**Product: swing-arm sprue picker for injection moulding presses**

**Who needs it**
- Press builders, who fit it on new machines, and moulding shops that add it later.
- It lifts the sprue out of the open mould and drops it beside the press, so that nobody reaches in.

**What it must do**
- Vertical stroke 750 mm, kick toward the sprue 150 mm, swing 90 degrees.
- The swing can be set smaller, to either side of the press.
- Payload 2 kg; sprues 4 to 10 mm across.
- Grip 400 mm below the platen's top, 450 mm out from its mould face.
- Release at least 1,100 mm to the side.
- Hold the mould open no longer than 3 s with an ordinary sprue.
- Turn aside by hand, without tools, for mould changes by crane.

**Fits on**
- Top of the fixed platen: six M10 holes, two rows of three, pitch 60 mm, rows 128 mm apart. The first row is 36 mm behind the mould face.
- Shop air, 0.6 to 0.8 MPa.
- 24 V DC, 0.5 A at most, from the press-side controller (supplied separately).

**Limits**
- Height above the platen 1,850 mm; mass 45 kg.
- The raised gripper clears guards 250 mm high.
- Three shifts, one pick every 15 s, in oil mist and plastic dust at 10 to 40 °C.

**Safety**
- On a stop or power cut, all motion halts, the sprue stays gripped and the drives' energy supply shuts off. Any air circuits follow ISO 4414.
- A raised arm stays up without any supply.

**Business**
- 300 a year. Works cost aim: 2,600 euros without the controller.
- The maker machines, cuts and bends sheet, welds, paints and assembles. Regular suppliers cover castings, forgings, extrusions, mouldings, springs, heat treatment, plating, electronics and standard components.

# The design

**What the brief fixes**

Lifting the 2 kg payload alone at 1 m/s takes 20 W, but the supply gives 24 × 0.5 = 12 W. Electric axes are out. Air, regulated to 0.5 MPa, moves the axes, and current only feeds valves, sensors and a relay. Air cylinders running between set stops also suit the cost aim better than servo axes.

The hardest static case is the arm swung out level and fully extended. The payload gives 2 × 9.81 × 1.25 = 24.5 N m about the swing axis. Gripper, tube and rod bring this to about 40 N m, by estimate.

**Getting the sprue out sideways**

1. **Swing about a level axis.** A rail carries the arm out over the mould, and a shaft parallel to the kick turns rail and arm together. Slewing about an upright post would leave the gripper at a radius of 461 mm, or 611 mm kicked out, far short of 1,100 mm. A cross beam would reach, but needs another long guide. Swung level, the arm uses its own 750 mm stroke to reach 1,248 mm.

2. **Shaft height.** The raised pads hang 498 mm below the shaft. With the shaft 796 mm above the platen, the jaws clear it by about 284 mm and the pads reach 452 mm below it. A shorter riser would trade clearance for depth. The 100 × 150 × 3.2 hollow section is welded between laser-cut plates, which needs no tooling.

3. **One long cylinder for the arm.** A telescopic arm would be lower but needs a second guide and a belt. The height limit allows a single stage, about 1,650 mm to the top of the hose. Most of the barrel stands above the swing shaft and offsets some of the gripper's weight. A 25 mm bore gives 245 N down and, with a 10 mm rod, 206 N up.

**Swinging 57 N m from a plain cylinder**

4. **Cylinder and crank.** A rotary actuator of that torque would cost more than a plain cylinder. A 63 mm cylinder pushes 0.5 × π/4 × 63² = 1,559 N. Its lever is 44 mm at home and 37 mm swung out, so it gives 68 and 57 N m. A 50 mm bore would give only 982 × 0.037 = 36 N m at the end, below the load.

5. **Setting without losing home.** The crank's slot is an arc of 281 mm radius about the cylinder's lower pivot. Moving the pin along it changes the swing but leaves the arm plumb at home. At 38.5 mm from the middle it gives 90 degrees; at 81 mm, 50. The other half of the slot swings to the other side.

6. **Shaft and body.** The shaft is 40 mm across, in two 6008 bearings 102 mm apart. The cylinder loads the nearer one with 1,559 × 178.5/102 = 2.7 kN, and the rail's overhang adds about 0.8 kN by estimate; together that is about 3.5 kN, well within a 6008's static rating of about 11 kN. The body is sand cast in A356 with 5 mm walls. A die-casting tool would not pay at 300 a year, and a steel weldment would be heavier. Inside, a web and a rib tie the pivot's boss to the far wall.

**A kick that stays straight**

7. **Rail.** A closed aluminium extrusion, 120 × 42 mm, resists the twist of the extended arm. Hardened 10 mm tracks in its edges take four grooved rollers on eccentric studs, which set the play. One die forms the rail's lengthwise features without machining, which serves the cost.

8. **Kick drive.** A 20 mm cylinder gives 157 N out and 132 N back. It sits under the top cover and works a push rod behind the rail. A hand lever clamps the carriage to that rod, so its place can be set. Two sliding stops with shock absorbers set the ends.

**Holding the sprue**

9. **Guide.** One hollow 20 mm tube runs beside the piston rod in two ball bushings, and carries the gripper's air and wire. A second tube would be stiffer but adds moving mass and cost.

10. **Gripper.** A 20 mm piston drives a wedge between two jaws. Its 40 degree point closes them quickly; its 20 degree flanks squeeze. With 132 N on the wedge and friction of 0.15, each pad gets 66/tan 28.5°, about 120 N. Toothed pads at an assumed friction of 0.6 hold 2 × 120 × 0.6 = 144 N.

11. **Stopping the lift.** The upper absorber uses 9 mm. From 1 m/s that means 1/(2 × 0.009) = 56 m/s², so 2 kg pulls on the pads with about 92 N. From 1.5 m/s it would be about 230 N. With full payload the lift must therefore stay under 1 m/s, which a screw that anyone can turn would not ensure. The fitting at the cylinder's upper port has a fixed 1.8 mm orifice for the air that leaves, and a one-way valve that lets air in freely for the descent. At the cylinder's density, air passes an orifice at 200 m/s at most, which moves the piston at 2.54 × 200/491 = 1.04 m/s. A drilled hole passes 0.8 to 0.95 of that, so the lift runs at 0.83 to 0.98 m/s. An emptied cylinder has no air to hold back, so the controller makes its first lift with the jaws open.

**When current or air goes**

12. **Valves and lock.** Grip, kick, vertical and swing have closed-centre valves, which trap the air and halt each axis. A dump valve shuts off and vents the manifold. The pilot line would stay live until the plug is pulled, so a lockable hand valve at the air inlet vents it. This is shut only once the valves' overrides, which need that air, have emptied the cylinders; the data plate must say so, and its wording is not in the model yet. A spring-set pin catches a groove above the gripper when the arm is up; air withdraws it for a descent.

**Turning aside**

13. **Swivel.** The upper of two 210 mm steel discs turns on a 40 mm kingpin, clamped by an M16 ratchet handle. A 6 mm index pin restores home, and dogs limit the turn to 90 degrees.

**Making 300 a year**

- Sand castings: body, root bracket and guide block in A356, crank in ductile iron. Draft is 1.5 degrees, with 2.5 mm of stock on machined faces.
- Milled 6061: carriage halves, kick bracket and stops, gripper body and mount.
- Turned C45: swing shaft, pivot stub, roller studs, lock spool.
- Milled 42CrMo4: wedge, jaws, pads.
- Laser-cut and bent sheet: top cover, valve plate, box cover, filter bracket.
- Bought: cylinders, valves, filter-regulator, bearings, rollers, absorbers, switches, fittings and screws.

**Hoses and leads**

- One 16 mm hose arches from the cover to the top of the guide tube.
- It holds the gripper's tube and lead. The tubes of the vertical cylinder and the lock, and the leads of the up and down switches, loop behind the rail in one tied bundle. An air pipe beside the cylinder takes air to its lower port, so both supply tubes enter at the top.

**Assembly and service**

1. Weld and paint the riser; add discs, clamp and stops.
2. Fit stub, bearings and shaft in the body; bolt it down.
3. Add swing cylinder, root bracket and crank.
4. Fit the kick cylinder, roll the tracks into the rail, bolt it on and add the inner kick stop. Run the carriage on from the tip and set its rollers; add the outer stop, push rod and end cap.
5. Build the guide block and cylinder on the bench; clamp them in the carriage. Add gripper, lock and guide tube.
6. Fit covers, valves, board, air supply, tubes and leads; test for leaks and set the throttles.

The absorbers, rollers and jaw pads are screwed on and can be replaced.

**Check against the brief**

- Strokes 750 and 150 mm, swing 90 degrees, settable to 50: met to the rear. The crank, once shortened, allows nearly the same to the front, but the hoses' slack there is to be tested.
- Payload 2 kg: 57 N m against an estimated 40; to be tested, with the lift throttled.
- Sprues 4 to 10 mm: the jaws' travel covers them, as the gap at the pads' middle closes from about 21 mm to 3; grip to be tested.
- Depth 452 mm, reach from the mould face 511 mm, side release 1,248 mm, against 400, 450 and 1,100: met.
- Mould open 3 s: to be tested. Strokes at 1.5 and 0.4 m/s, with the lift at 0.83 m/s, take 2.2 s, before starting, cushioning and gripping.
- Turning aside: by hand, met; the ratchet handle and the index knob free the head without tools. Crane access is missed in part: the cover overhangs the mould face by 22 mm, and levers and hoses by more. The mould must be drawn off the platen before it is lifted. To end this, the dogs must move so that the head turns the other way, with the supply tubes laid anew. The 210 mm discs then need a flat toward the mould, and the crank, whose front end just reaches the mould face at 100 mm from the kingpin, must be shortened there with its slot, which raises the smallest front swing a little above 50 degrees.
- Platen pattern: six 11 mm holes for M10 at 60 mm pitch, in rows 128 mm apart, the first 36 mm behind the mould face: met.
- Air supply: regulated from 0.6 to 0.8 MPa down to 0.5; met.
- Current: 0.35 A in all, of which ten valve coils take 0.21 A, against 0.5 A allowed: met.
- Height about 1,650 mm of 1,850: met. Gripper clearance 284 mm: to be checked with the larger gripper, which may hang at most 34 mm lower.
- Mass: 37 to 41 kg by estimate, without the rod locks; to be weighed with them.
- Duty and environment: to be tested. The gripper's springs have a margin of only about 1.2, by estimate, and must be sized anew with the spring-closed jaws.
- Safety: missed in part, the rest to be tested. ISO 4414 is not shown to be met; the circuit has still to be checked against it, clause by clause. The grip and a half-lowered or swung-out arm rest on trapped air alone. The jaws must be closed by a spring and opened by air, which takes a larger gripper piston. The arm and swing cylinders need rod locks that spring shut when the manifold is vented, at more length and cost. The swing cylinder has only 9 mm free below its rod end's nut, so the body and the slot's radius must grow by the lock's length and the riser shrink by as much.
- Cost: not costed; parts and labour must be added up against the 2,600 euros before release. Plain cylinders, sand castings, the extrusion and the single guide tube serve it.

Two further points stay open. At full descent the gripper yields about 1 mm for every 2 N along the kick, by estimate, so it suits sprues that the ejectors have freed, not ones that stick. The buyer has yet to say whether every sprue comes freed; if not, the arm needs a thicker or a second guide tube. The crank is loaded hardest at the 50 degree front setting, about 125 MPa by estimate. A356 endures only about 60 MPa, so at 5,760 picks a day it could crack and drop a swung-out arm. The crank is therefore cast in ductile iron, which endures about 220 MPa in smooth bars, and weighs 1.1 kg instead of 0.4. Its cast skin and corners use up some of that margin, so it still needs a load test.

The spring-closed jaws, the rod locks, the data plate's wording and the head's turn the other way, with all that these need, are not in the model below yet, and I will release it only when all of them are.

design.py (build123d, millimetres) builds the pieces and their assembly, and ends with product, the parts list, where each made piece names the folder of its shop programs. Its other words: bodies: what moves as one, the first standing still; joins: how the copies of a body hold; joints: a tree, each at 0 in the pose drawn; stops: copies that meet at the end of a range; loops: pins that close a linkage; couples: gears, screws, belts and cables; followers: pushed along until they touch; springs: their two ends; cables: drawn only; order: each copy with the way it comes from, and how far; show: about six seconds of the product at work; stands: false if it is held, hung or bolted down; mounted: what a wall, door or bench holds; edge: stands at a table's edge; yearly: how many are made in a year; spec: the ratings, loads, sizes and flows of such a product; drives: what moves each axis; tools: tool points with their payload. Part 1 of 4:

FILE: design.py
"""Pneumatic swing-arm sprue picker: 750 mm vertical stroke, 150 mm kick, 90 degree swing."""

from dataclasses import dataclass
from functools import cache
from math import asin, atan2, cos, degrees, hypot, radians, sin, sqrt, tan

from build123d import *


RIGHT, LEFT, BACK, FRONT, UP, DOWN = (1, 0, 0), (-1, 0, 0), (0, 1, 0), (0, -1, 0), (0, 0, 1), (0, 0, -1)
ON_BASE = (Align.CENTER, Align.CENTER, Align.MIN)
DRAFT, STOCK, CORE_PRINTS, CAST_R = 1.5, 2.5, 30, 3  # sand castings: draft, stock on machined faces, length of core prints, fillets
LEAD_IN = 0.5
PRESS, SLIP = 0.04, 0.04  # over and under on a shaft's diameter
BEARING_FIT, HUB_FIT = 0.01, 0.02  # over on a k5 seat and under in a K7 bore; under in a pinched hub
SAW_SLIT = 2
PITCH = {3: 0.5, 4: 0.7, 5: 0.8, 6: 1, 8: 1.25, 10: 1.5, 12: 1.75, 16: 2}
CLEARANCE = {3: 3.4, 4: 4.5, 5: 5.5, 6: 6.6, 8: 9, 10: 11, 12: 13}
CAP_HEAD = {3: (5.5, 2.5), 4: (7, 3), 5: (8.5, 4), 6: (10, 5), 8: (13, 6), 10: (16, 8), 12: (18, 10)}  # ISO 4762: head, key
BUTTON_HEAD = {3: (5.7, 1.65, 2), 4: (7.6, 2.2, 2.5), 8: (14, 4.4, 5)}  # ISO 7380: head, height, key
WASHER = {8: (8.4, 16, 1.6), 10: (10.5, 20, 2)}  # ISO 7089
G18, G18_PITCH = 9.7, 0.907  # ISO 228 G1/8 ports

# Riser
FOOT_W, FOOT_D, FOOT_T = 150, 200, 10
FOOT_WINDOW = (80, 130, 12)
FOOT_ROWS, FOOT_PITCH, FOOT_HOLE = 128, 60, 11  # platen pattern, six M10
RISER_W, RISER_D, RISER_WALL, RISER_R, RISER_L = 100, 150, 3.2, 8, 372
FLANGE_W, FLANGE_D, FLANGE_T, FLANGE_BOLTS, FLANGE_HOLE = 150, 170, 12, 128, 12
PLATE_R = 3
FLANGE_Z = FOOT_T + RISER_L

# Swivel
DISC_D, LOWER_T, UPPER_T = 210, 12, 10
GREASE_RING = (34, 80, 6)  # recess in the lower disc: radii and depth
KINGPIN_D, KINGPIN_PRESS, KINGPIN_HEAD, KINGPIN_HEAD_T = 40, 0.08, 60, 6
CLAMP_WASHER = (17, 60, 6)
RATCHET_D, RATCHET_H, RATCHET_L, RATCHET_STUD = 38, 18, 190, 30
DOG_W, DOG_FROM, DOG_TO, DOG_T, DOG_SEAT, DOG_BOLT = 16, 84, 114, 6.5, 1.5, 93
POST_W, POST_D, POST_H, POST_SEAT = 15, 28, 41, 2
INDEX_Y, INDEX_PIN_D, INDEX_HOLE_D, INDEX_STROKE, INDEX_NOTCH = 94, 6, 6.4, 6, 28  # locking knob behind the riser
STOP_FROM, STOP_TO, STOP_D, STOP_T, STOP_SCREW_X, STOP_SCREW_Y = 56, 122, 84, 12, 65, 25
LOWER_Z = FLANGE_Z + FLANGE_T
UPPER_Z = LOWER_Z + LOWER_T
BODY_Z = UPPER_Z + UPPER_T
POST_X = STOP_TO - POST_W / 2
DOG_Y = (POST_D + DOG_W) / 2
SWIVEL = 90

# Filter-regulator and its bracket
BRACKET_T, BRACKET_R, BRACKET_LEG, BRACKET_REACH, BRACKET_SPAN = 3, 3, 25, 72, (-36, 55)
BRACKET_ROOT, BRACKET_NOSE_W = 10, 60
BRACKET_RISE, BRACKET_SCREW_Y = 9, 27
FILTER_OUT, FILTER_Y, FILTER_TURN, FILTER_NECK = 42, 25, 15, 42
BONNET_H, FILTER_W, FILTER_H, BOWL_D, BOWL_L, TEE_OUT = 44, 46, 48, 44, 94, 54
DUMP_W, DUMP_COIL = 40, (22, 30)  # dump valve behind the filter
FILTER_PORT_Z = -BONNET_H - FILTER_H / 2

# Body
SWING_H, BODY_R, BODY_WALL, BODY_EDGE = 380, 42, 5, 7
BODY_LEFT, BODY_RIGHT, NECK_LEFT, KNEE_Z, NECK_Z, KNEE_R = -62, 66, -38, 160, 310, 150
HEAD_LEFT, HEAD_RIGHT, HEAD_CORE, HEAD_RING = -50, 67, 62, 24
SOLE_HALF, SOLE_T, SOLE_BOLTS = 66, 11, (40, 55)
NOTCH_W, NOTCH_H = 40, 34  # way out for the ratchet lever
STUB_Z, STUB_BOSS, STUB_FACE, STUB_SEAT_L = 60, 38, 68, 48
ANCHOR_D, ANCHOR_L, RIB_T, RIB_HALF, WEB_TOP = 42, 56, 6, 14, 115  # the stub's boss inside the body and its ribs
STUB_GROOVE_AT, STUB_GROOVE_W, STUB_GROOVE_D = 36, 7, 22  # for the set screw that keeps the stub in
PAD_D, PAD_Y, PAD_X, PAD_Z = 18, 46, (-34, 44), (72, 150)  # seats of the valve plate
DATA_PLATE, MAKER_PLATE, LABEL_T = (96, 70, 77), (62, 17, 198), 0.8  # width, height, height of the middle
SWING_Z = BODY_Z + SWING_H

# Swing shaft, in two 6008 bearings, with DIN 6885 keys and DIN 471 and 472 circlips
SHAFT_D, SHAFT_BORE, COLLAR_D, SHAFT_PROUD = 40, 25, 48, 2
BEARING_D, BEARING_W, SHAFT_WAIST, SHAFT_RAMP = 68, 15, 39.4, 1.5
CIRCLIP_D, CIRCLIP_T, CIRCLIP_GROOVE = 37.5, 1.75, 1.85
BORE_CLIP_D, BORE_CLIP_T, BORE_CLIP_GROOVE = 71, 2.5, 2.65
KEY_W, KEY_H, KEY_L, KEY_SEAT, KEYWAY_TO = 12, 8, 25, 5, 23.3  # keyways to DIN 6885-1
HUB_R, HUB_SLIT, LUG_FRONT, LUG_BACK, LUG_TOP, STUD_Z = 33, 3, 13, 20, 45, 34
ROOT_X, ROOT_T, WING_T = -106, 24, 10
CRANK_X, CRANK_HUB_T, CRANK_T = 176, 25, 14

# Swing drive. The crank's slot is an arc about the stub, so that the arm hangs plumb wherever the pin is set.
SWING, SWING_STROKE, SWING_BORE, SWING_OD, SWING_ROD = 90, 80, 63, 74, 16
SWING_CYL_X, SWING_TAIL, SWING_BODY_L, SWING_CAP, SWING_LUG_W = 136, 20, 180, 30, 20
SLOT_R, SLOT_W, SLOT_END, SECTOR_W, PIN_Y = 281, 12.5, 81, 38, 38.5
STUB_D, STUB_PIN_D = 25, 14
ROD_END_D, ROD_END_W, ROD_END_L, BALL_W, BALL_D, BALL_BORE = 36, 13.5, 57, 19, 25.4, 14  # ISO 12240-4, series K
SPACER_D, SPACER_BORE, SPACER_FLANGE_D, SPACER_FLANGE_T = 24, 12.2, 36, 5
CRANK_WASHER = (13, 37, 3)  # ISO 7093
EAR_SCREWS = ((46, 4), (66, 0))  # hold the cover's end plate
PIN_STOP_H, PIN_STOP_GAP = 5, 0.2  # a step round the crank's hub stops the pin's spacer at both 90 degree settings
STUB_DROP = SWING_H - STUB_Z
SWING_TILT = degrees(asin(PIN_Y / SLOT_R))
PIN_Z = sqrt(SLOT_R**2 - PIN_Y**2) - STUB_DROP
PIN_STOP_R = hypot(PIN_Y, PIN_Z) - SPACER_FLANGE_D / 2 - PIN_STOP_GAP
SLOT_DEPTH = CRANK_T + PIN_STOP_H + CAST_R - 1
SPACER_L = CRANK_X - CRANK_T - SWING_CYL_X - BALL_W / 2

# Top cover: its outside as (y, z) from the swing axis
COVER = ((-14, 50), (-84, 50), (-57, 116), (122, 116), (122, 58))
COVER_T, COVER_R, COVER_GAP, COVER_END_T, COVER_SCREW_Z = 2, 2, 0.1, 6, (74, 100)
GROMMET_AT, GROMMET_HOLE, GROMMET_WALL = (24, 86), 22, 2
TAB_L, TAB_W, TAB_T, TAB_AT, HOSE_OUT, HOSE_D = 38, 30, 9, (-28, 104), 22, 16
LOOM_D, CLIP_AT, CLIP_W, CLIP_WALL, CLIP_FOOT_T, CLIP_REACH = 16.6, (52, 96), 12, 2.5, 1.6, 22  # a cushioned clip holds the loom on the cover's end
COVER_TO = CRANK_X + COVER_END_T

# Rail
RAIL_L, RAIL_H, RAIL_D, RAIL_WALL, RAIL_Y, RAIL_UP, RAIL_SEAT = 796, 120, 42, 2.4, 62, 27, 2
RAIL_GROOVE, RAIL_GROOVE_Z, RAIL_PORT_PITCH, RAIL_PORT_BOSS = (8, 7), 43, 36, 13
TRACK_D, TRACK_Z, TRACK_RELIEF = 10, 58.5, (8.5, 3, 2)
T_SLOT_Z, T_SLOT_MOUTH, T_SLOT_LIP, T_SLOT_W, T_SLOT_D = 18, 8, 2.5, 14, 5
TRACK_MOUTH = 10.4  # between the lips as extruded
RAIL_END_T, RAIL_END_EDGE, RAIL_END_CROWN = 4, 3, 9  # thickness under the screws, at the ends and in the middle
RAIL_VENT_D, RAIL_VENT_AT = 6, 5  # the openings at the outer end of the two grooves
RAIL_Z = SWING_Z + RAIL_UP

# Kick drive, behind the rail and under the cover
KICK, KICK_Y, KICK_UP, KICK_BORE, KICK_OD, KICK_L, KICK_ROD_OUT = 150, 100, 76, 20, 22, 225, 58
KICK_RESERVE, KICK_SEAT, KICK_SEAT_D, KICK_TURN = 5, 8.5, 30, 25  # spare stroke at each end; the wing under the cylinder; the turn of its ports
PUSH_D, PUSH_L, PUSH_THREAD, PUSH_FLATS = 12, 610, 12, (10, 22, 12)  # flats: across, from the end, long
KICK_JAW_W, KICK_JAW_L, KICK_PINCH = 26, 24, 14
KICK_STOP_T, KICK_DAMPER_UP, KICK_SCREW_SEAT = 24, 23, 18
SMALL_DAMPER_L, SMALL_DAMPER_THREAD, SMALL_DAMPER_STROKE = 50, 43, 10
DAMPER_RESERVE = 1  # every absorber has this much of its stroke left when the axis meets its stop
TONGUE_W, TONGUE_H = 7.8, 2  # keys the kick stop in the T-slot
KICK_Z = SWING_Z + KICK_UP

# Carriage, about the split between its halves
CARRIAGE_X, CARRIAGE_W, CARRIAGE_H, CAP_T, BASE_T, SPLIT = -470, 122, 242, 24, 27, 1
CAP_BAND, BASE_BAND, CARRIAGE_WALL, POCKET_R = 24, 52, 4, 8  # hollow between the clamping bands
CAP_SCREW_Z, CAP_SCREW_SPREAD = 111, (-24, 24, 56)
ROLLER_D, ROLLER_W, ROLLER_BORE, ROLLER_REACH, ROLLER_X = 35, 15.9, 12, 20.65, 36  # LFR5201-10
ROLLER_STUD_D, ECCENTRIC = 18, 1
KICK_BRACKET_T, KICK_BRACKET_Z, KICK_BRACKET_SCREWS = 22, (66, 112), (76, 102)
ARM_X, ARM_Y, PIPE_OUT, TUBE_OUT = -477, 10, 40, 45
ARM_DX = ARM_X - CARRIAGE_X
ROLLER_Z = TRACK_Z + ROLLER_REACH
STUD_SPACER_L = RAIL_Y - ROLLER_W / 2 - ARM_Y - BASE_T

# Vertical arm
STROKE, LIFT_BORE, LIFT_OD, LIFT_L, LIFT_CAP_D, LIFT_ROD = 750, 25, 27, 945, 30, 10
LIFT_RESERVE, LIFT_NOSE_L, LIFT_SHOULDER = 2.5, 22, 7  # spare stroke at each end; the shoulder stands clear of the jam nut
PIPE_D, PIPE_WALL, PIPE_L = 20, 3, 880
PIPE_TIE_Z, PIPE_LEADS = (80, 450, 820), 4  # ties hold the lock's tube and two leads, so thick, behind the pipe
TUBE_D, TUBE_WALL, TUBE_L, SHAFT_CHAMFER = 20, 3, 962, (0.6, 2)  # lead-in of the hardened shafts: deep and long
GUIDE_Z, GUIDE_H, GUIDE_HALF, GUIDE_WAIST, GUIDE_EDGE = 467, 123, 17, 14, 9
GUIDE_LUG_L, GUIDE_LUG_W, GUIDE_LUG_H, GUIDE_PINCH_X = 62, 32, 28, 55
GUIDE_SEAM_Z, GUIDE_SEAM = 40, 0.8
BUSH_D, BUSH_L, BUSH_FIT = 28, 30, 0.02  # KH2030 ball bushings
LOCK_Z, LOCK_STROKE, LOCK_PIN_D, LOCK_SEAT = 23, 4, 5, 16
UP_SWITCH_Z, UP_SWITCH_SEAT, UP_SWITCH_TURN, UP_SWITCH_GAP, THROTTLE_Z = 54, 17, 35, 1, 18
TOP_DAMPER_Y = -21  # inside the guide block
HOLDER_T, HOLDER_DROP, HOLDER_BOSS, HOLDER_W, HOLDER_BACK, HOLDER_SCREW_X = 14, 15, 28, 32, -16.5, 9
HOLDER_EAR = (16, 47, -97, -73, 28)  # x from and to, y from and to, height
DOWN_SWITCH_Z, DOWN_SWITCH_GAP, DOWN_SWITCH_L = 21, 1, 38  # in the ear
DAMPER_OUT, DAMPER_STROKE, DAMPER_L, DAMPER_CAP_D, DAMPER_CAP_H = 82, 40, 151, 25, 19
STOP_COLLAR_D, STOP_COLLAR_H, STOP_SKIRT_D, STRIKER_W = 32, 26, 28, 20
STOP_PINCH_X, STOP_JAW_L, STOP_JAW_W = 22, 29, 26
SPOOL_D, SPOOL_L, SPOOL_NECK, SPOOL_GROOVE, SPOOL_RAMP, SPOOL_FLATS = 17, 80, 12, 8, 8, (14, 4, 11)
SPOOL_SOCKET_L, SPOOL_THREAD, SPIGOT_D = 24, 15, 12
GUIDE_TOP = GUIDE_Z + GUIDE_H
DAMPER_USED, SMALL_DAMPER_USED = DAMPER_STROKE - DAMPER_RESERVE, SMALL_DAMPER_STROKE - DAMPER_RESERVE
STOP_SKIRT_H = 1 + DAMPER_CAP_H + DAMPER_RESERVE
STOP_COLLAR_Z = GUIDE_TOP + HOLDER_T + STOP_SKIRT_H + STROKE

# Gripper, from the underside of its mount
MOUNT_H, MOUNT_W, MOUNT_FRONT, MOUNT_BACK, MOUNT_PINCH_Y, MOUNT_PINCH_PITCH, MOUNT_PILOT = 27, 28, -66, 21, -60, 12, 2
MOUNT_WEB, MOUNT_POCKET_D, FLOAT, FLOAT_PLAY = 14, 17.5, 0.5, 0.05  # the lock spool floats this far each way along y, and has this play otherwise
GRIP_W, GRIP_D, GRIP_L, FORK_W, FORK_L, FORK_GAP, GRIP_SCREW_Y = 26, 40, 63, 18, 61, 10.2, 14.5
GRIP_BORE, GRIP_BORE_L, GRIP_STROKE, GRIP_PORT_Z, GRIP_ROD = 20, 60, 18, -17, 8
PORT_RELIEF = (21.5, 7)  # the piston's seal passes the port in this undercut
PLUG_L, PLUG_NOSE, PISTON_T, PISTON_BOSS, SEAL_ROOT, SEAL_GROOVE = 14, 6, 6, 11, 16.5, 2.7
PISTON_RELIEF = (3.8, 1.6)  # thread relief: diameter and width
RETURN_SPRING, JAW_SPRING = (1.2, 19, 7, 62), (0.5, 5, 14, 24)  # wire, outside, active coils, free length
PIVOT_Y, PIVOT_Z, PIVOT_D = 10, -116, 4
JAW_T, JAW_HUB, JAW_NOSE, JAW_NOSE_R, JAW_FINGER = 10, 5.5, (-5.8, 26.1), 3.5, 6
SPRUE_D, JAW_SPLAY, JAW_NIP = 8, 14, 5.5  # the pads lie parallel on this sprue; they open so many degrees from there, and shut so many more at the tips
JAW_SPRING_Z, JAW_SPRING_FACE, JAW_SPRING_FLOOR = -6.5, -5, -2
WEDGE_POINT, WEDGE_ANGLE, WEDGE_HALF, WEDGE_TIP, WEDGE_STUD = 40, 20, 10.5, 0.6, 8  # the blunt point brings the jaws in, the slim flanks squeeze
JAW_PAD_L, JAW_PAD_H, JAW_PAD_T, JAW_PAD_TOP, JAW_PAD_SCREW = 42, 27, 5.5, -13, 6
TOOTH_H, TOOTH_PITCH = 1.3, 3
SLIDE_W, SLIDE_T, SLIDE_Z, SLIDE_SLOT, SLIDE_TRAVEL = 14, 7, (-85, -28), 3.5, 6
GRIP_SWITCH_Z, GRIP_SWITCH_GAP, GRIP_SWITCH_L, GRIP_SWITCH_SCREWS = -78, 0.8, 25, (-57, -46)
MOUNT_Z, JAW_OPEN = GUIDE_Z - MOUNT_H, JAW_SPLAY + JAW_NIP
PISTON_Z = -PLUG_L - PLUG_NOSE
WEDGE_Z = -GRIP_L - 2
RETURN_FITTED = GRIP_BORE_L + PISTON_Z - PISTON_T
JAW_SPRING_FITTED = 2 * (PIVOT_Y + JAW_SPRING_FLOOR)

# Valve plate and junction box behind the body, as (x, z) from the body's sole
VALVE_PLATE_T, VALVE_PLATE_R, VALVE_PLATE_X, VALVE_PLATE_Z = 2, 2, (-60, 96), (46, 190)  # the swing cylinder leans past its right edge
BOX_RIGHT, BOX_D, BOX_T, BOX_R, BOX_LIP, BOX_SCREW_Y, BOX_SCREW_Z = 24, 40, 1.2, 1.2, 22, 15, (70, 155)
SOCKET_X, SOCKET_D, BOX_GLAND_X, BOX_GLAND_D, BOX_GLAND_H, BOX_HOLE_Y = -36, 24, 0, 25, 24, 23
BOARD_W, BOARD_H, BOARD_T, BOARD_AT, BOARD_INSET, STANDOFF_L = 68, 112, 1.6, (-16, 106), 4, 10
VALVE_PLUG, CONTROL_PLUG = (-9, 40), (18, 30)  # on the board
*SWITCH_PLUGS, DUMP_PLUG = [(x, y) for y in (26, 12, -2, -16) for x in (-24, -10)]
MANIFOLD_W, MANIFOLD_H, MANIFOLD_T, MANIFOLD_AT, MANIFOLD_SCREW = 68, 62, 20, (64, 111), (24, -25)
VALVE_L, VALVE_T, VALVE_GAP, VALVE_PORT_Z, VALVE_PORT_H, SOLENOID_L = 50, 20, 0.5, 10, 30, 28
STATIONS = {"lock": (10, 4), "grip": (10, 4), "kick": (10, 4), "arm": (15, 8), "swing": (15, 6)}  # width of each valve, and the tube that its ports take


# ---------------------------------------------------------------- features

def pointing(at, way, x_dir=None):
    return Plane(origin=at, z_dir=way, x_dir=x_dir).location


@dataclass(frozen=True)
class Bore:
    """A drilled, reamed or tapped hole. sink: the diameter and depth of its counterbore."""
    at: tuple
    into: tuple
    d: float
    depth: float
    kind: str = "drill"
    through: bool = False
    sink: tuple = (0, 0)
    pitch: float = 0

    @property
    def core(self):
        return round(self.d - self.pitch, 1)

    @property
    def drilled(self):
        return self.depth + (0 if self.through else 3 * self.pitch)

    @property
    def seat(self):
        """Where the head of its screw bears."""
        return pointing(Vector(self.at) + Vector(self.into) * self.sink[1], -Vector(self.into))


def clearance(size, at, into, depth, sink=0, sink_d=None):
    return Bore(at, into, CLEARANCE[size], depth, through=True, sink=(sink_d or round(CAP_HEAD[size][0] + 1), sink) if sink else (0, 0))


def tapped(size, at, into, depth, through=False, pitch=None, sink=(0, 0)):
    return Bore(at, into, size, depth, "tap", through, sink, pitch or PITCH[size])


def reamed(d, at, into, depth, through=True):
    return Bore(at, into, d, depth, "ream", through)


def rod(d, at, way, length, mode=Mode.ADD):
    with Locations(pointing(at, way)):
        Cylinder(d / 2, length, align=ON_BASE, mode=mode)


def hexagon(flats, at, way, length, mode=Mode.ADD):
    with BuildSketch(Plane(origin=at, z_dir=way)) as section:
        RegularPolygon(flats / 2, 6, major_radius=False)
    extrude(section.sketch, length, dir=way, mode=mode)


def block(x, y, z, mode=Mode.ADD):
    with Locations((sum(x) / 2, sum(y) / 2, sum(z) / 2)):
        Box(abs(x[1] - x[0]), abs(y[1] - y[0]), abs(z[1] - z[0]), mode=mode)


def both(half):
    return (-half, half)


def spin(profile, place=Location(), mode=Mode.ADD):
    """Revolves (radius, z) points about the z of that place."""
    with BuildSketch(Plane.XZ) as section:
        Polygon(*profile, align=None)
    revolve(place * section.sketch, Axis(place.position, Plane(place).z_dir), mode=mode)


def cut_holes(holes):
    for hole in holes:
        if hole.sink[1]:
            rod(hole.sink[0], hole.at, hole.into, hole.sink[1], Mode.SUBTRACT)
        rod(hole.d, hole.at, hole.into, hole.depth, Mode.SUBTRACT)
        if hole.drilled > hole.depth:
            rod(hole.core, hole.at, hole.into, hole.drilled, Mode.SUBTRACT)
        if hole.kind == "ream":
            spin([(0, 0), (hole.d / 2 + LEAD_IN, 0), (hole.d / 2, LEAD_IN), (0, LEAD_IN)], pointing(hole.at, hole.into), Mode.SUBTRACT)


def cut_flats(across, start, length):
    """Spanner flats on a round piece along z."""
    for side in (-1, 1):
        block((side * across / 2, side * across), both(across), (start, start + length), Mode.SUBTRACT)


def inside_corners(shape, low=-1000, high=1000):
    """The sharp hollow edges between those heights."""
    def hollow(edge):
        middle = edge.position_at(0.5)
        normals = [face.normal_at(middle) for face in shape.faces() if edge in face.edges()] if low < middle.Z < high else []
        return len(normals) == 2 and normals[0].get_angle(normals[1]) > 20 and shape.is_inside(middle + (normals[0] - normals[1]).normalized() * 0.2)
    return [edge for edge in shape.edges() if hollow(edge)]


def outline(corners):
    """A flat shape from (u, v) corners; a third number rounds that corner."""
    with BuildSketch() as shape:
        Polygon(*[c[:2] for c in corners], align=None)
        for u, v, radius in (c for c in corners if len(c) > 2):
            fillet(shape.vertices().sort_by_distance((u, v, 0))[0], radius)
    return shape.sketch


def rectangle(u, v, radius):
    return outline([(u[0], v[0], radius), (u[1], v[0], radius), (u[1], v[1], radius), (u[0], v[1], radius)])


def inset(points, gap):
    """The open line that runs gap to the right of these points."""
    ways = [(Vector(b) - Vector(a)).normalized() for a, b in zip(points, points[1:])]
    rights = [Vector(w.Y, -w.X) for w in ways]
    pairs = zip([rights[0], *rights], [*rights, rights[-1]])
    return [tuple(Vector(p) + (a + b) * (gap / (1 + a.dot(b))))[:2] for p, (a, b) in zip(points, pairs)]


def bent(points, thickness, radius):
    """The section of a sheet whose outside follows the points, turning right at each bend."""
    inner = inset(points, thickness)[::-1]
    return outline([points[0], *[(*p, radius + thickness) for p in points[1:-1]], points[-1], inner[0], *[(*p, radius) for p in inner[1:-1]], inner[-1]])


def turned_by(point, angle):
    return tuple(Vector(point).rotate(Axis.Z, angle))[:2]


def turned(profile, holes=()):
    with BuildPart() as part:
        spin(profile)
        cut_holes(holes)
    return part.part


def ring(bore, outside, length, start=0):
    return turned([(bore / 2, start), (outside / 2, start), (outside / 2, start + length), (bore / 2, start + length)])


# ---------------------------------------------------------------- riser and swivel

FOOT_HOLES = [(x, y) for x in both(FOOT_ROWS / 2) for y in (-FOOT_PITCH, 0, FOOT_PITCH)]
FLANGE_HOLES = [(x, y) for x in both(FLANGE_BOLTS / 2) for y in both(FLANGE_BOLTS / 2)]
FLANGE_TAPS = [tapped(8, (STOP_SCREW_X, y, 0), UP, FLANGE_T, True) for y in both(STOP_SCREW_Y)]
SOLE_HOLES = [(x, y) for x in both(SOLE_BOLTS[0]) for y in both(SOLE_BOLTS[1])]


def make_foot():
    with BuildPart() as part:
        with BuildSketch():
            RectangleRounded(FOOT_W, FOOT_D, PLATE_R)
            RectangleRounded(*FOOT_WINDOW, mode=Mode.SUBTRACT)
            with Locations(*FOOT_HOLES):
                Circle(FOOT_HOLE / 2, mode=Mode.SUBTRACT)
        extrude(amount=FOOT_T)
    return part.part


def make_riser_tube():
    with BuildPart() as part:
        with BuildSketch():
            RectangleRounded(RISER_W, RISER_D, RISER_R)
            RectangleRounded(RISER_W - 2 * RISER_WALL, RISER_D - 2 * RISER_WALL, RISER_R - RISER_WALL, mode=Mode.SUBTRACT)
        extrude(amount=RISER_L)
    return part.part


def flange_outline():
    with BuildSketch() as plate:
        RectangleRounded(FLANGE_W, FLANGE_D, PLATE_R)
        Circle(KINGPIN_HEAD / 2 + 0.3, mode=Mode.SUBTRACT)
        with Locations((0, INDEX_Y)):
            Circle(INDEX_NOTCH / 2, mode=Mode.SUBTRACT)
        with Locations(*FLANGE_HOLES):
            Circle(FLANGE_HOLE / 2, mode=Mode.SUBTRACT)
    return plate.sketch


def make_top_flange():
    with BuildPart() as part:
        extrude(flange_outline(), FLANGE_T, dir=UP)
        cut_holes(FLANGE_TAPS)
    return part.part


def disc_profile(thickness):
    bore, rim, c = KINGPIN_D / 2, DISC_D / 2, LEAD_IN
    return [(bore, c), (bore + c, 0), (rim - c, 0), (rim, c), (rim, thickness - c), (rim - c, thickness), (bore + c, thickness), (bore, thickness - c)]


INDEX_TAP = tapped(12, (0, INDEX_Y, LOWER_T), DOWN, LOWER_T, True, 1.5)
INDEX_HOLE = Bore((0, INDEX_Y, UPPER_T), DOWN, INDEX_HOLE_D, UPPER_T, through=True)
LOWER_DISC_HOLES = [*[tapped(10, (x, y, LOWER_T), DOWN, LOWER_T, True) for x, y in FLANGE_HOLES], INDEX_TAP]
DOG_PLACES = [Pos(0, DOG_Y, UPPER_T - DOG_SEAT), Rot(Z=-SWIVEL) * Pos(0, -DOG_Y, UPPER_T - DOG_SEAT)]
SOLE_TAPS = [tapped(8, (x, y, UPPER_T), DOWN, UPPER_T, True) for x, y in SOLE_HOLES]
DOG_TAPS = [tapped(6, tuple((place * Pos(DOG_BOLT, 0, DOG_SEAT)).position), DOWN, UPPER_T, True) for place in DOG_PLACES]


def make_lower_disc():
    inner, outer, depth = GREASE_RING
    with BuildPart() as part:
        spin(disc_profile(LOWER_T))
        with BuildSketch(Plane.XY.offset(LOWER_T)):
            Circle(outer)
            Circle(inner, mode=Mode.SUBTRACT)
        extrude(amount=-depth, mode=Mode.SUBTRACT)
        cut_holes(LOWER_DISC_HOLES)
    return part.part


def dog_seat():
    return rectangle((DOG_FROM - 6, DOG_TO + 6), both(DOG_W / 2 + 0.1), 5.5)


def make_upper_disc():
    with BuildPart() as part:
        spin(disc_profile(UPPER_T))
        for place in DOG_PLACES:
            extrude(place * dog_seat(), DOG_SEAT, dir=UP, mode=Mode.SUBTRACT)
        cut_holes([*SOLE_TAPS, *DOG_TAPS, INDEX_HOLE])
    return part.part


KINGPIN_L = LOWER_T + UPPER_T - 0.5
KINGPIN = [(0, -KINGPIN_HEAD_T), (KINGPIN_HEAD / 2 - LEAD_IN, -KINGPIN_HEAD_T), (KINGPIN_HEAD / 2, LEAD_IN - KINGPIN_HEAD_T), (KINGPIN_HEAD / 2, 0),
           ((KINGPIN_D + KINGPIN_PRESS) / 2, 0), ((KINGPIN_D + KINGPIN_PRESS) / 2, LOWER_T - 1), (KINGPIN_D / 2 - SLIP, LOWER_T - 0.5),
           (KINGPIN_D / 2 - SLIP, KINGPIN_L - 1), (KINGPIN_D / 2 - SLIP - 1, KINGPIN_L), (0, KINGPIN_L)]
KINGPIN_HOLE = tapped(16, (0, 0, KINGPIN_L), DOWN, KINGPIN_L + KINGPIN_HEAD_T, True)


def make_kingpin():
    return turned(KINGPIN, [KINGPIN_HOLE])


def bush_profile(bore, outside, length):
    c = LEAD_IN
    return [(bore / 2, 0), (outside / 2 - c, 0), (outside / 2, c), (outside / 2, length - c), (outside / 2 - c, length), (bore / 2, length)]


def make_clamp_washer():
    return turned(bush_profile(*CLAMP_WASHER))


DOG_HOLE = clearance(6, (DOG_BOLT, 0, DOG_T), DOWN, DOG_T)


def make_swivel_dog():
    with BuildPart() as part:
        block((DOG_FROM, DOG_TO), both(DOG_W / 2), (0, DOG_T))
        cut_holes([DOG_HOLE])
    return part.part


STOP_PLATE_HOLES = [clearance(8, (STOP_SCREW_X, y, -STOP_T), UP, STOP_T) for y in both(STOP_SCREW_Y)]
STOP_POST_SCREW = clearance(8, (POST_X, 0, -STOP_T), UP, STOP_T - POST_SEAT)
STOP_PLATE_TAPS = [tapped(6, (STOP_TO, y, -STOP_T / 2), LEFT, 12) for y in both(BRACKET_SCREW_Y)]


def post_seat():
    return rectangle((STOP_TO - POST_W - 6, STOP_TO + 8), both(POST_D / 2 + 0.1), 5.5)


def make_stop_plate():
    with BuildPart() as part:
        block((STOP_FROM, STOP_TO), both(STOP_D / 2), (-STOP_T, 0))
        extrude(post_seat(), POST_SEAT, dir=DOWN, mode=Mode.SUBTRACT)
        cut_holes([*STOP_PLATE_HOLES, STOP_POST_SCREW, *STOP_PLATE_TAPS])
    return part.part


POST_HOLE = tapped(8, (0, 0, 0), UP, 17)


def make_stop_post():
    with BuildPart() as part:
        Box(POST_W, POST_D, POST_H, align=ON_BASE)
        cut_holes([POST_HOLE])
    return part.part


FILTER_BRACKET = ((0, BRACKET_RISE - BRACKET_LEG), (0, BRACKET_RISE), (BRACKET_REACH, BRACKET_RISE))
FILTER_BRACKET_HOLES = [clearance(6, (BRACKET_T, y, -STOP_T / 2), LEFT, BRACKET_T) for y in both(BRACKET_SCREW_Y)]
FILTER_HOLE = Bore((FILTER_OUT, FILTER_Y, BRACKET_RISE), DOWN, FILTER_NECK + 0.5, BRACKET_T, through=True)


def filter_shelf_outline():
    (front, back), nose, corner = BRACKET_SPAN, BRACKET_SPAN[1] - BRACKET_NOSE_W, BRACKET_NOSE_W / 2 - 1
    return outline([(0, front), (BRACKET_ROOT, front), (BRACKET_ROOT, nose, 12), (BRACKET_REACH, nose, corner), (BRACKET_REACH, back, corner), (0, back)])


def make_filter_bracket():
    with BuildPart() as part:
        extrude(Plane.XZ.offset(-BRACKET_SPAN[0]) * bent(FILTER_BRACKET, BRACKET_T, BRACKET_R), BRACKET_SPAN[1] - BRACKET_SPAN[0], dir=BACK)
        extrude(filter_shelf_outline(), BRACKET_LEG, both=True, mode=Mode.INTERSECT)
        cut_holes([*FILTER_BRACKET_HOLES, FILTER_HOLE])
    return part.part


# ---------------------------------------------------------------- body

def drafted(corners, half_depth, edge=0):
    """An (x, z) outline drawn to both sides of the body's parting, with its upright edges rounded."""
    with BuildPart() as part:
        extrude(Plane.XZ * outline(corners), half_depth, both=True, taper=DRAFT)
        if edge:
            rims = part.edges().group_by(Axis.Y)
            fillet([e for e in rims[0] + rims[-1] if e.bounding_box().size.Z > 0.01], edge)
    return part.part


def drafted_barrel(d, x, z):
    """A round boss along x, whose end faces have draft."""
    with BuildPart() as part:
        rod(d, (x[0] - 1, 0, z), RIGHT, x[1] - x[0] + 2)
        add(drafted([(x[0], z - d), (x[1], z - d), (x[1], z + d), (x[0], z + d)], d / 2 + 1), mode=Mode.INTERSECT)
    return part.part


@cache
def body_outside():
    low, sole = -STOCK - 1, SOLE_T + STOCK + 1
    with BuildPart() as part:
        add(drafted([(BODY_LEFT, low), (BODY_RIGHT, low), (BODY_RIGHT, SWING_H), (NECK_LEFT, SWING_H), (NECK_LEFT, NECK_Z, KNEE_R), (BODY_LEFT, KNEE_Z, KNEE_R)], BODY_R, BODY_EDGE))
        add(drafted([(BODY_LEFT - 1, low - 1), (BODY_RIGHT + 1, low - 1), (BODY_RIGHT + 1, sole), (BODY_LEFT - 1, sole)], SOLE_HALF, BODY_EDGE))
        add(drafted_barrel(2 * BODY_R, (HEAD_LEFT - STOCK - 1, HEAD_RIGHT + STOCK + 1), SWING_H))
        add(drafted_barrel(STUB_BOSS, (BODY_RIGHT - BODY_WALL, STUB_FACE + STOCK), STUB_Z))
        with BuildSketch(Plane.XZ.offset(1 - BODY_R)):
            with Locations(*[(x, z) for x in PAD_X for z in PAD_Z]):
                Circle(PAD_D / 2)
        extrude(amount=PAD_Y + STOCK - BODY_R + 1, dir=BACK, taper=10)
        fillet(inside_corners(part.part, NOTCH_H, KNEE_Z), CAST_R)
    return part.part


@cache
def body_core():
    """The room inside, running out through the sole and through both bearing seats."""
    left, right, half = BODY_LEFT + BODY_WALL, BODY_RIGHT - BODY_WALL, BODY_R - BODY_WALL
    ring_left, ring_right, low = HEAD_LEFT + HEAD_RING, HEAD_RIGHT - HEAD_RING, -STOCK - CORE_PRINTS
    with BuildPart() as part:
        add(drafted([(left, low), (right, low), (right, NECK_Z - 10, 40), (ring_right, NECK_Z + 35, 40), (ring_right, SWING_H), (ring_left, SWING_H),
                     (ring_left, NECK_Z + 20, KNEE_R), (left, KNEE_Z - 1, KNEE_R)], half, BODY_EDGE - 3))
        add(drafted_barrel(2 * half, (ring_left - 1, ring_right + 1), SWING_H))
        add(drafted_barrel(HEAD_CORE, (HEAD_LEFT - STOCK - CORE_PRINTS, HEAD_RIGHT + STOCK + CORE_PRINTS), SWING_H))
        # The stub's boss is tied to the far wall by an upright web and a level rib, so that the side walls take the swing cylinder's thrust edgewise.
        rod(ANCHOR_D, (STUB_FACE, 0, STUB_Z), LEFT, ANCHOR_L, Mode.SUBTRACT)
        block((BODY_LEFT, BODY_RIGHT), both(RIB_T / 2), (STUB_Z - RIB_HALF, WEB_TOP), Mode.SUBTRACT)
        block((BODY_LEFT, BODY_RIGHT), both(RIB_HALF), (STUB_Z - RIB_T / 2, STUB_Z + RIB_T / 2), Mode.SUBTRACT)
        ribs = [e for e in part.edges() if NOTCH_H < e.center().Z < KNEE_Z and max(abs(v.Y) for v in e.vertices()) < ANCHOR_D / 2 + 1]
        fillet(ribs, CAST_R - 1)
    return part.part


HEAD_ENDS = ((HEAD_LEFT, RIGHT), (HEAD_RIGHT, LEFT))
BEARING_SEATS = [reamed(BEARING_D - BEARING_FIT, (x, 0, SWING_H), way, HEAD_RING + 1) for x, way in HEAD_ENDS]  # bored in one pass
BORE_CLIP_X = [x + way[0] * (BEARING_W + BORE_CLIP_T - BORE_CLIP_GROOVE / 2) for x, way in HEAD_ENDS]
STUB_SEAT = reamed(STUB_D, (STUB_FACE, 0, STUB_Z), LEFT, STUB_SEAT_L, False)
STUB_KEEPER = tapped(6, (STUB_FACE - STUB_GROOVE_AT, 0, STUB_Z - ANCHOR_D / 2), UP, (ANCHOR_D - STUB_D) / 2 + 0.5, True)
BODY_BOLTS = [clearance(8, (x, y, SOLE_T), DOWN, SOLE_T) for x, y in SOLE_HOLES]
PAD_TAPS = [tapped(5, (x, PAD_Y, z), FRONT, PAD_Y - BODY_R + BODY_WALL, True) for x in PAD_X for z in PAD_Z]


def make_body():
    room = both(BODY_R + 10)
    head = (SWING_H - BODY_R - 5, SWING_H + BODY_R + 5)
    with BuildPart() as part:
        add(body_outside())
        add(body_core(), mode=Mode.SUBTRACT)
        block(both(SOLE_HALF + 10), both(SOLE_HALF + 10), (-10, 0), Mode.SUBTRACT)
        block((HEAD_LEFT - 10, HEAD_LEFT), room, head, Mode.SUBTRACT)
        block((HEAD_RIGHT, HEAD_RIGHT + 10), room, head, Mode.SUBTRACT)
        block((STUB_FACE, STUB_FACE + 10), room, (STUB_Z - STUB_BOSS, STUB_Z + STUB_BOSS), Mode.SUBTRACT)
        block(both(SOLE_HALF), (PAD_Y, PAD_Y + 10), (PAD_Z[0] - PAD_D, PAD_Z[1] + PAD_D), Mode.SUBTRACT)
        for side in (-1, 1):
            block(both(SOLE_HALF + 10), (side * PAD_Y, side * (SOLE_HALF + 10)), (SOLE_T, SOLE_T + 2 * STOCK), Mode.SUBTRACT)
        block(both(NOTCH_W / 2), (0, SOLE_HALF + 10), (0, NOTCH_H), Mode.SUBTRACT)
        for x in BORE_CLIP_X:
            rod(BORE_CLIP_D, (x - BORE_CLIP_GROOVE / 2, 0, SWING_H), RIGHT, BORE_CLIP_GROOVE, Mode.SUBTRACT)
        cut_holes([*BEARING_SEATS, STUB_SEAT, STUB_KEEPER, *BODY_BOLTS, *PAD_TAPS])
    return part.part


def label(size):
    with BuildPart() as part:
        with BuildSketch():
            RectangleRounded(size[0], size[1], 2)
        extrude(amount=LABEL_T)
    return part.part


def make_data_plate():
    return label(DATA_PLATE)


def make_maker_plate():
    return label(MAKER_PLATE)


STUB_SHOULDER = SWING_CYL_X - SWING_LUG_W / 2 - STUB_FACE - 0.2
STUB_L = STUB_SHOULDER + SWING_LUG_W + 0.4
STUB_R, STUB_GROOVE = (STUB_D + PRESS) / 2, [z - STUB_GROOVE_AT for z in both(STUB_GROOVE_W / 2)]  # one diameter, with no step where it leaves the body
STUB = [(0, -STUB_SEAT_L), (STUB_R - LEAD_IN, -STUB_SEAT_L), (STUB_R, 1.5 - STUB_SEAT_L), (STUB_R, STUB_GROOVE[0]), *[(STUB_GROOVE_D / 2, z) for z in STUB_GROOVE],
        (STUB_R, STUB_GROOVE[1]), (STUB_R, STUB_SHOULDER - LEAD_IN), (STUB_R - LEAD_IN, STUB_SHOULDER), (STUB_PIN_D / 2 - SLIP + LEAD_IN, STUB_SHOULDER),
        (STUB_PIN_D / 2 - SLIP, STUB_SHOULDER + LEAD_IN), (STUB_PIN_D / 2 - SLIP, STUB_L - LEAD_IN), (STUB_PIN_D / 2 - SLIP - LEAD_IN, STUB_L), (0, STUB_L)]
STUB_HOLE = tapped(8, (0, 0, STUB_L), DOWN, 13)


def make_pivot_stub():
    return turned(STUB, [STUB_HOLE])


# ---------------------------------------------------------------- swing shaft, crank and root bracket

CIRCLIP_X, SHAFT_SEAT_D, HUB_SEAT_D = HEAD_RIGHT + 0.1, SHAFT_D + BEARING_FIT, SHAFT_D - HUB_FIT
KEY_X = (ROOT_X + ROOT_T / 2, CRANK_X - CRANK_HUB_T / 2)
SEAT_ENDS = (HEAD_LEFT + BEARING_W, HEAD_RIGHT - BEARING_W)
WAIST = [(SHAFT_SEAT_D / 2, SEAT_ENDS[0]), (SHAFT_WAIST / 2, SEAT_ENDS[0] + SHAFT_RAMP), (SHAFT_WAIST / 2, SEAT_ENDS[1] - SHAFT_RAMP), (SHAFT_SEAT_D / 2, SEAT_ENDS[1])]
SEAT_LEAD_IN = [(SHAFT_SEAT_D / 2, CIRCLIP_X - SHAFT_RAMP), (SHAFT_WAIST / 2, CIRCLIP_X)]
SHAFT_MOUTHS = [[(SHAFT_BORE / 2 + LEAD_IN, x), (SHAFT_BORE / 2, x + way * LEAD_IN)] for x, way in ((CRANK_X, -1), (ROOT_X - SHAFT_PROUD, 1))]
SHAFT = [*SHAFT_MOUTHS[1][::-1], (HUB_SEAT_D / 2 - 1, ROOT_X - SHAFT_PROUD), (HUB_SEAT_D / 2, ROOT_X - SHAFT_PROUD + 1),
         (HUB_SEAT_D / 2, ROOT_X + ROOT_T), (COLLAR_D / 2 - LEAD_IN, ROOT_X + ROOT_T), (COLLAR_D / 2, ROOT_X + ROOT_T + LEAD_IN),
         (COLLAR_D / 2, HEAD_LEFT - LEAD_IN), (COLLAR_D / 2 - LEAD_IN, HEAD_LEFT),
         (SHAFT_SEAT_D / 2, HEAD_LEFT), *WAIST, *SEAT_LEAD_IN, (CIRCLIP_D / 2, CIRCLIP_X), (CIRCLIP_D / 2, CIRCLIP_X + CIRCLIP_GROOVE),
         (HUB_SEAT_D / 2, CIRCLIP_X + CIRCLIP_GROOVE), (HUB_SEAT_D / 2, CRANK_X - 1), (HUB_SEAT_D / 2 - 1, CRANK_X), *SHAFT_MOUTHS[0]]
# Each keyway runs out at the shaft's end. These are the tips of their round ends, with x pointing inward.
KEY_TIPS = [pointing((x - 0.5, KEY_SEAT - SHAFT_D / 2, 0), FRONT, way) for x, way in ((ROOT_X + ROOT_T, RIGHT), (CRANK_X - CRANK_HUB_T, LEFT))]


def keyway_outline(tip):
    with BuildSketch(tip) as slot:
        with Locations((-KEY_L, 0)):
            SlotOverall(2 * KEY_L, KEY_W)
    return slot.sketch


def make_swing_shaft():
    with BuildPart() as part:
        spin(SHAFT, pointing((0, 0, 0), RIGHT, BACK))
        for tip in KEY_TIPS:
            extrude(keyway_outline(tip), KEY_H, dir=FRONT, mode=Mode.SUBTRACT)
    return part.part


def hub_holes(x, through):
    """The pinch stud across the slit, and the set screw on the key."""
    return [clearance(8, (x, -HUB_R, STUD_Z), BACK, HUB_R, HUB_R - LUG_FRONT, 17),
            tapped(8, (x, HUB_SLIT / 2, STUD_Z), BACK, LUG_BACK - HUB_SLIT / 2, through),
            tapped(6, (x, -HUB_R, 0), BACK, HUB_R - KEYWAY_TO, True)]


def cut_hub(x):
    block(x, (-KEYWAY_TO, 0), both(KEY_W / 2), Mode.SUBTRACT)
    block(x, both(HUB_SLIT / 2), (0, LUG_TOP + 1), Mode.SUBTRACT)


def on_slot(y, radius=SLOT_R):
    """The (y, z) of a point at that radius from the stub, in line with the slot's point at y."""
    return (y * radius / SLOT_R, sqrt(SLOT_R**2 - y**2) * radius / SLOT_R - STUB_DROP)


def crank_arc(width):
    with BuildSketch() as shape:
        SlotArc(Edge.make_three_point_arc(on_slot(-SLOT_END), on_slot(0), on_slot(SLOT_END)), width)
    return shape.sketch


def hub_outline():
    with BuildSketch() as shape:
        Circle(HUB_R)
        add(outline([(-LUG_FRONT, 0), (LUG_BACK, 0), (LUG_BACK, LUG_TOP, 5), (-LUG_FRONT, LUG_TOP, 5)]))
    return shape.sketch


def sector_outline():
    """The slotted arc, with a web from the hub to each of its ends."""
    with BuildSketch() as sector:
        add(crank_arc(SECTOR_W))
        add(outline([on_slot(-SLOT_END, SLOT_R + SECTOR_W / 2), on_slot(-SLOT_END), on_slot(SLOT_END + 12), (76, 14, 12), (0, 20), (-28, -5)]))
    return sector.sketch


@cache
def crank_casting():
    back = Plane.YZ.offset(STOCK)
    with BuildSketch() as step:
        add(sector_outline())
        Circle(PIN_STOP_R + STOCK, mode=Mode.INTERSECT)
    with BuildPart() as part:
        extrude(back * sector_outline(), CRANK_T + 2 * STOCK - 1, dir=LEFT, taper=DRAFT)
        extrude(back * step.sketch, STOCK + CRANK_T + PIN_STOP_H, dir=LEFT, taper=DRAFT)
        extrude(back * hub_outline(), CRANK_HUB_T + 2 * STOCK, dir=LEFT, taper=DRAFT)
        fillet(inside_corners(part.part), CAST_R - 1)
    return part.part


CRANK_BORE = reamed(SHAFT_D, (-CRANK_HUB_T, 0, 0), RIGHT, CRANK_HUB_T)
CRANK_HUB_HOLES = hub_holes(-CRANK_HUB_T / 2, True)
CRANK_EAR_TAPS = [tapped(6, (0, y, z), LEFT, CRANK_T, True) for y, z in EAR_SCREWS]


def hub_island():
    """What stands when the crank's face is milled."""
    with BuildSketch() as shape:
        offset(hub_outline(), 1)
        Circle(PIN_STOP_R)
    return shape.sketch


def make_crank():
    with BuildPart() as part:
        add(crank_casting())
        block((0, 2 * STOCK), both(200), both(200), Mode.SUBTRACT)
        block((-CRANK_HUB_T - 2 * STOCK, -CRANK_HUB_T), both(200), both(200), Mode.SUBTRACT)
        with BuildSketch(Plane.YZ.offset(-CRANK_T)):
            Rectangle(400, 400)
            add(hub_island(), mode=Mode.SUBTRACT)
        extrude(amount=-PIN_STOP_H, mode=Mode.SUBTRACT)
        extrude(Plane.YZ * crank_arc(SLOT_W), SLOT_DEPTH, dir=LEFT, mode=Mode.SUBTRACT)
        cut_hub((-CRANK_HUB_T, 0))
        cut_holes([CRANK_BORE, *CRANK_HUB_HOLES, *CRANK_EAR_TAPS])
    return part.part


SLEEVE_R, SLEEVE_L = (BALL_BORE - SLIP) / 2, BALL_W - 0.5  # the spacer's sleeve carries the rod end's ball, and its flange bridges the slot

PIN_SPACER = [(SPACER_BORE / 2, -SLEEVE_L), (SLEEVE_R - 0.3, -SLEEVE_L), (SLEEVE_R, 0.3 - SLEEVE_L), (SLEEVE_R, 0), (SPACER_D / 2 - LEAD_IN, 0), (SPACER_D / 2, LEAD_IN),
              (SPACER_D / 2, SPACER_L - SPACER_FLANGE_T - 3), (SPACER_FLANGE_D / 2, SPACER_L - SPACER_FLANGE_T + 1), (SPACER_FLANGE_D / 2, SPACER_L - LEAD_IN),
              (SPACER_FLANGE_D / 2 - LEAD_IN, SPACER_L), (SPACER_BORE / 2, SPACER_L)]


def make_pin_spacer():
    return turned(PIN_SPACER)


COVER_INSIDE = inset(COVER, COVER_T + COVER_GAP)
COVER_SLOPE = (Vector(COVER[2]) - Vector(COVER[1])).normalized()


def cover_screws(x, gap):
    """The mouth and the direction of the front and the rear screw, gap inside the cover's skin."""
    front = Vector(COVER[1]) + COVER_SLOPE * ((COVER_SCREW_Z[0] - COVER[1][1]) / COVER_SLOPE.Y)
    inward = Vector(0, COVER_SLOPE.Y, -COVER_SLOPE.X)
    return [(tuple(Vector(x, front.X, front.Y) + inward * gap), tuple(inward)), ((x, COVER[3][0] - gap, COVER_SCREW_Z[1]), FRONT)]


def cover_taps(x):
    return [tapped(3, at, into, 8) for at, into in cover_screws(x, COVER_T + COVER_GAP)]


def wing_outline(stock=0):
    lip, nose, ridge, rear, hem = inset(COVER, COVER_T + COVER_GAP - stock)
    return outline([(LUG_BACK + 6, COVER_INSIDE[0][1]), (nose[0], COVER_INSIDE[0][1], 3), (*ridge, 3), (*rear, 3), hem, (RAIL_Y, RAIL_UP), (LUG_BACK + 6, RAIL_UP)])


ROOT_ARM = [(0, -HUB_R), (90, -HUB_R, 4), (90, 40, 12), (76, 58, 12), (76, 77, 6), (40, 77, 8), (40, LUG_TOP, 6), (0, LUG_TOP)]


@cache
def root_casting():
    back = Plane.YZ.offset(-STOCK)
    with BuildSketch() as thick:
        add(hub_outline())
        add(outline(ROOT_ARM))
    with BuildPart() as part:
        extrude(back * thick.sketch, ROOT_T + 2 * STOCK, dir=RIGHT, taper=DRAFT)
        extrude(back * wing_outline(STOCK), WING_T + STOCK, dir=RIGHT, taper=DRAFT)
        fillet(inside_corners(part.part), CAST_R - 1)
    return part.part


ROOT_BORE = reamed(SHAFT_D, (ROOT_T, 0, 0), LEFT, ROOT_T)
ROOT_HUB_HOLES = hub_holes(ROOT_T / 2, False)
RAIL_PORTS = (-RAIL_PORT_PITCH, 0, RAIL_PORT_PITCH)
RAIL_SCREWS = [clearance(8, (ROOT_T, RAIL_Y, RAIL_UP + z), LEFT, ROOT_T - RAIL_SEAT, 9) for z in RAIL_PORTS]
KICK_NOSE = Bore((WING_T, KICK_Y, KICK_UP), LEFT, 20.2, WING_T, through=True, sink=(KICK_SEAT_D, WING_T - KICK_SEAT))  # the cylinder is aimed, then held by its own nut
ROOT_COVER_TAPS = cover_taps(WING_T / 2)


def wing_edge():
    """The corners of the wing's milled rim, where the cover lies."""
    lip, nose, ridge, rear, hem = COVER_INSIDE
    blunt = Vector(nose) + COVER_SLOPE * 8
    return [(blunt.X, nose[1] - 5), (blunt.X, blunt.Y), (*ridge, 3), (*rear, 3), (hem[0], hem[1] - 20)]


def wing_trim():
    edge = wing_edge()
    (y0, z0), (y1, z1), top = edge[0], edge[-1], COVER[2][1] + 20
    return outline([*edge, (y1 + 20, z1), (y1 + 20, top), (y0 - 20, top), (y0 - 20, z0)])


def rail_seat():
    return rectangle((RAIL_Y - RAIL_D / 2 - 0.1, RAIL_Y + RAIL_D / 2 + 0.1), (RAIL_UP - RAIL_H / 2 - 10, RAIL_UP + RAIL_H / 2 + 10), 8.5)


def make_root_bracket():
    with BuildPart() as part:
        add(root_casting())
        block((-2 * STOCK, 0), both(200), both(200), Mode.SUBTRACT)
        block((ROOT_T, ROOT_T + 2 * STOCK), both(200), both(200), Mode.SUBTRACT)
        extrude(Plane.YZ * wing_trim(), WING_T, dir=RIGHT, mode=Mode.SUBTRACT)
        extrude(Plane.YZ * rail_seat(), RAIL_SEAT, dir=RIGHT, mode=Mode.SUBTRACT)
        cut_hub((0, ROOT_T))
        cut_holes([ROOT_BORE, *ROOT_HUB_HOLES, *RAIL_SCREWS, KICK_NOSE, *ROOT_COVER_TAPS])
    return part.part


COVER_HOLES = [clearance(3, at, into, COVER_T) for x in (ROOT_X + WING_T / 2, CRANK_X + COVER_END_T / 2) for at, into in cover_screws(x, 0)]


def make_top_cover():
    with BuildPart() as part:
        extrude(Plane.YZ.offset(ROOT_X) * bent(COVER, COVER_T, COVER_R), COVER_TO - ROOT_X, dir=RIGHT)
        cut_holes(COVER_HOLES)
    return part.part


COVER_END_SCREWS = [clearance(6, (COVER_END_T, y, z), LEFT, COVER_END_T) for y, z in EAR_SCREWS]
TAB_SCREWS = [clearance(4, (0, TAB_AT[0] + y, TAB_AT[1]), RIGHT, COVER_END_T) for y in both(TAB_W / 2 - 5)]
COVER_END_GROMMET = Bore((0, *GROMMET_AT), RIGHT, GROMMET_HOLE, COVER_END_T, through=True)
LOOM_CLIP_TAP = tapped(5, (COVER_END_T, CLIP_AT[0] + CLIP_REACH, CLIP_AT[1]), LEFT, COVER_END_T, True)
COVER_END_TAPS = [*cover_taps(COVER_END_T / 2), LOOM_CLIP_TAP]


def cover_end_outline():
    lip, nose, ridge, rear, hem = COVER_INSIDE
    return outline([(34, nose[1], 8), (*nose, 3), (*ridge, 3), (*rear, 3), (*hem, 3), (78, 40, 12), (78, -12, 8), (34, -12, 8)])


def make_cover_end():
    with BuildPart() as part:
        extrude(Plane.YZ * cover_end_outline(), COVER_END_T, dir=RIGHT)
        cut_holes([*COVER_END_SCREWS, *TAB_SCREWS, COVER_END_GROMMET, *COVER_END_TAPS])
    return part.part


TAB_TAPS = [tapped(4, (0, y, 0), RIGHT, 8) for y in both(TAB_W / 2 - 5)]
TAB_HOLE = Bore((HOSE_OUT, 0, TAB_T / 2), DOWN, HOSE_D + 2 * GROMMET_WALL, TAB_T, through=True)  # its grommet grips the hose


def make_hose_tab():
    with BuildPart() as part:
        block((0, TAB_L), both(TAB_W / 2), both(TAB_T / 2))
        cut_holes([*TAB_TAPS, TAB_HOLE])
    return part.part


# ---------------------------------------------------------------- rail and kick

def rail_section(rolled=True):
    """rolled: with the lips closed over the tracks."""
    half_d, half_h = RAIL_D / 2, RAIL_H / 2
    groove_w, groove_d = RAIL_GROOVE
    relief_y, relief_w, relief_d = TRACK_RELIEF
    groove_places = [(-half_d, z) for z in both(RAIL_GROOVE_Z)]
    track_places = [(0, z) for z in both(TRACK_Z)]
    with BuildSketch() as voids:
        Rectangle(RAIL_D - 2 * RAIL_WALL, RAIL_H - 2 * RAIL_WALL - 2 * relief_d)
        with Locations(*groove_places):
            Rectangle(2 * (groove_d + RAIL_WALL), groove_w + 2 * RAIL_WALL, mode=Mode.SUBTRACT)
        with Locations(*track_places):
            Circle(TRACK_D / 2 + RAIL_WALL, mode=Mode.SUBTRACT)
        with Locations(*[(0, z) for z in RAIL_PORTS]):
            Circle(RAIL_PORT_BOSS / 2, mode=Mode.SUBTRACT)
            Rectangle(RAIL_D, RAIL_WALL, mode=Mode.SUBTRACT)
        with Locations((half_d, T_SLOT_Z)):
            Rectangle(2 * (T_SLOT_LIP + T_SLOT_D + RAIL_WALL), T_SLOT_W + 2 * RAIL_WALL, mode=Mode.SUBTRACT)
    with BuildSketch() as section:
        RectangleRounded(RAIL_D, RAIL_H, 1.5)
        add(voids.sketch, mode=Mode.SUBTRACT)
        with Locations(*groove_places):
            RectangleRounded(2 * groove_d, groove_w, 1, mode=Mode.SUBTRACT)
        with Locations(*track_places):
            Circle(TRACK_D / 2, mode=Mode.SUBTRACT)
        for side in () if rolled else (-1, 1):
            add(outline([(y, side * z) for y, z in ((TRACK_D / 2, TRACK_Z), (TRACK_MOUTH / 2, half_h), (-TRACK_MOUTH / 2, half_h), (-TRACK_D / 2, TRACK_Z))[::side]]), mode=Mode.SUBTRACT)
        with Locations(*[(y, z) for y in both(relief_y) for z in both(half_h)]):
            RectangleRounded(relief_w, 2 * relief_d, 1, mode=Mode.SUBTRACT)
        with Locations(*[(0, z) for z in RAIL_PORTS]):
            Circle(RAIL_TAPS[0].core / 2, mode=Mode.SUBTRACT)
        with Locations((half_d, T_SLOT_Z)):
            Rectangle(2 * T_SLOT_LIP + 2, T_SLOT_MOUTH, mode=Mode.SUBTRACT)
        with Locations((half_d - T_SLOT_LIP - T_SLOT_D / 2, T_SLOT_Z)):
            RectangleRounded(T_SLOT_D, T_SLOT_W, 0.5, mode=Mode.SUBTRACT)
    return section.sketch


RAIL_TAPS = [*[tapped(8, (0, 0, z), LEFT, 24) for z in RAIL_PORTS], *[tapped(8, (-RAIL_L, 0, z), RIGHT, 16) for z in both(RAIL_PORT_PITCH)]]
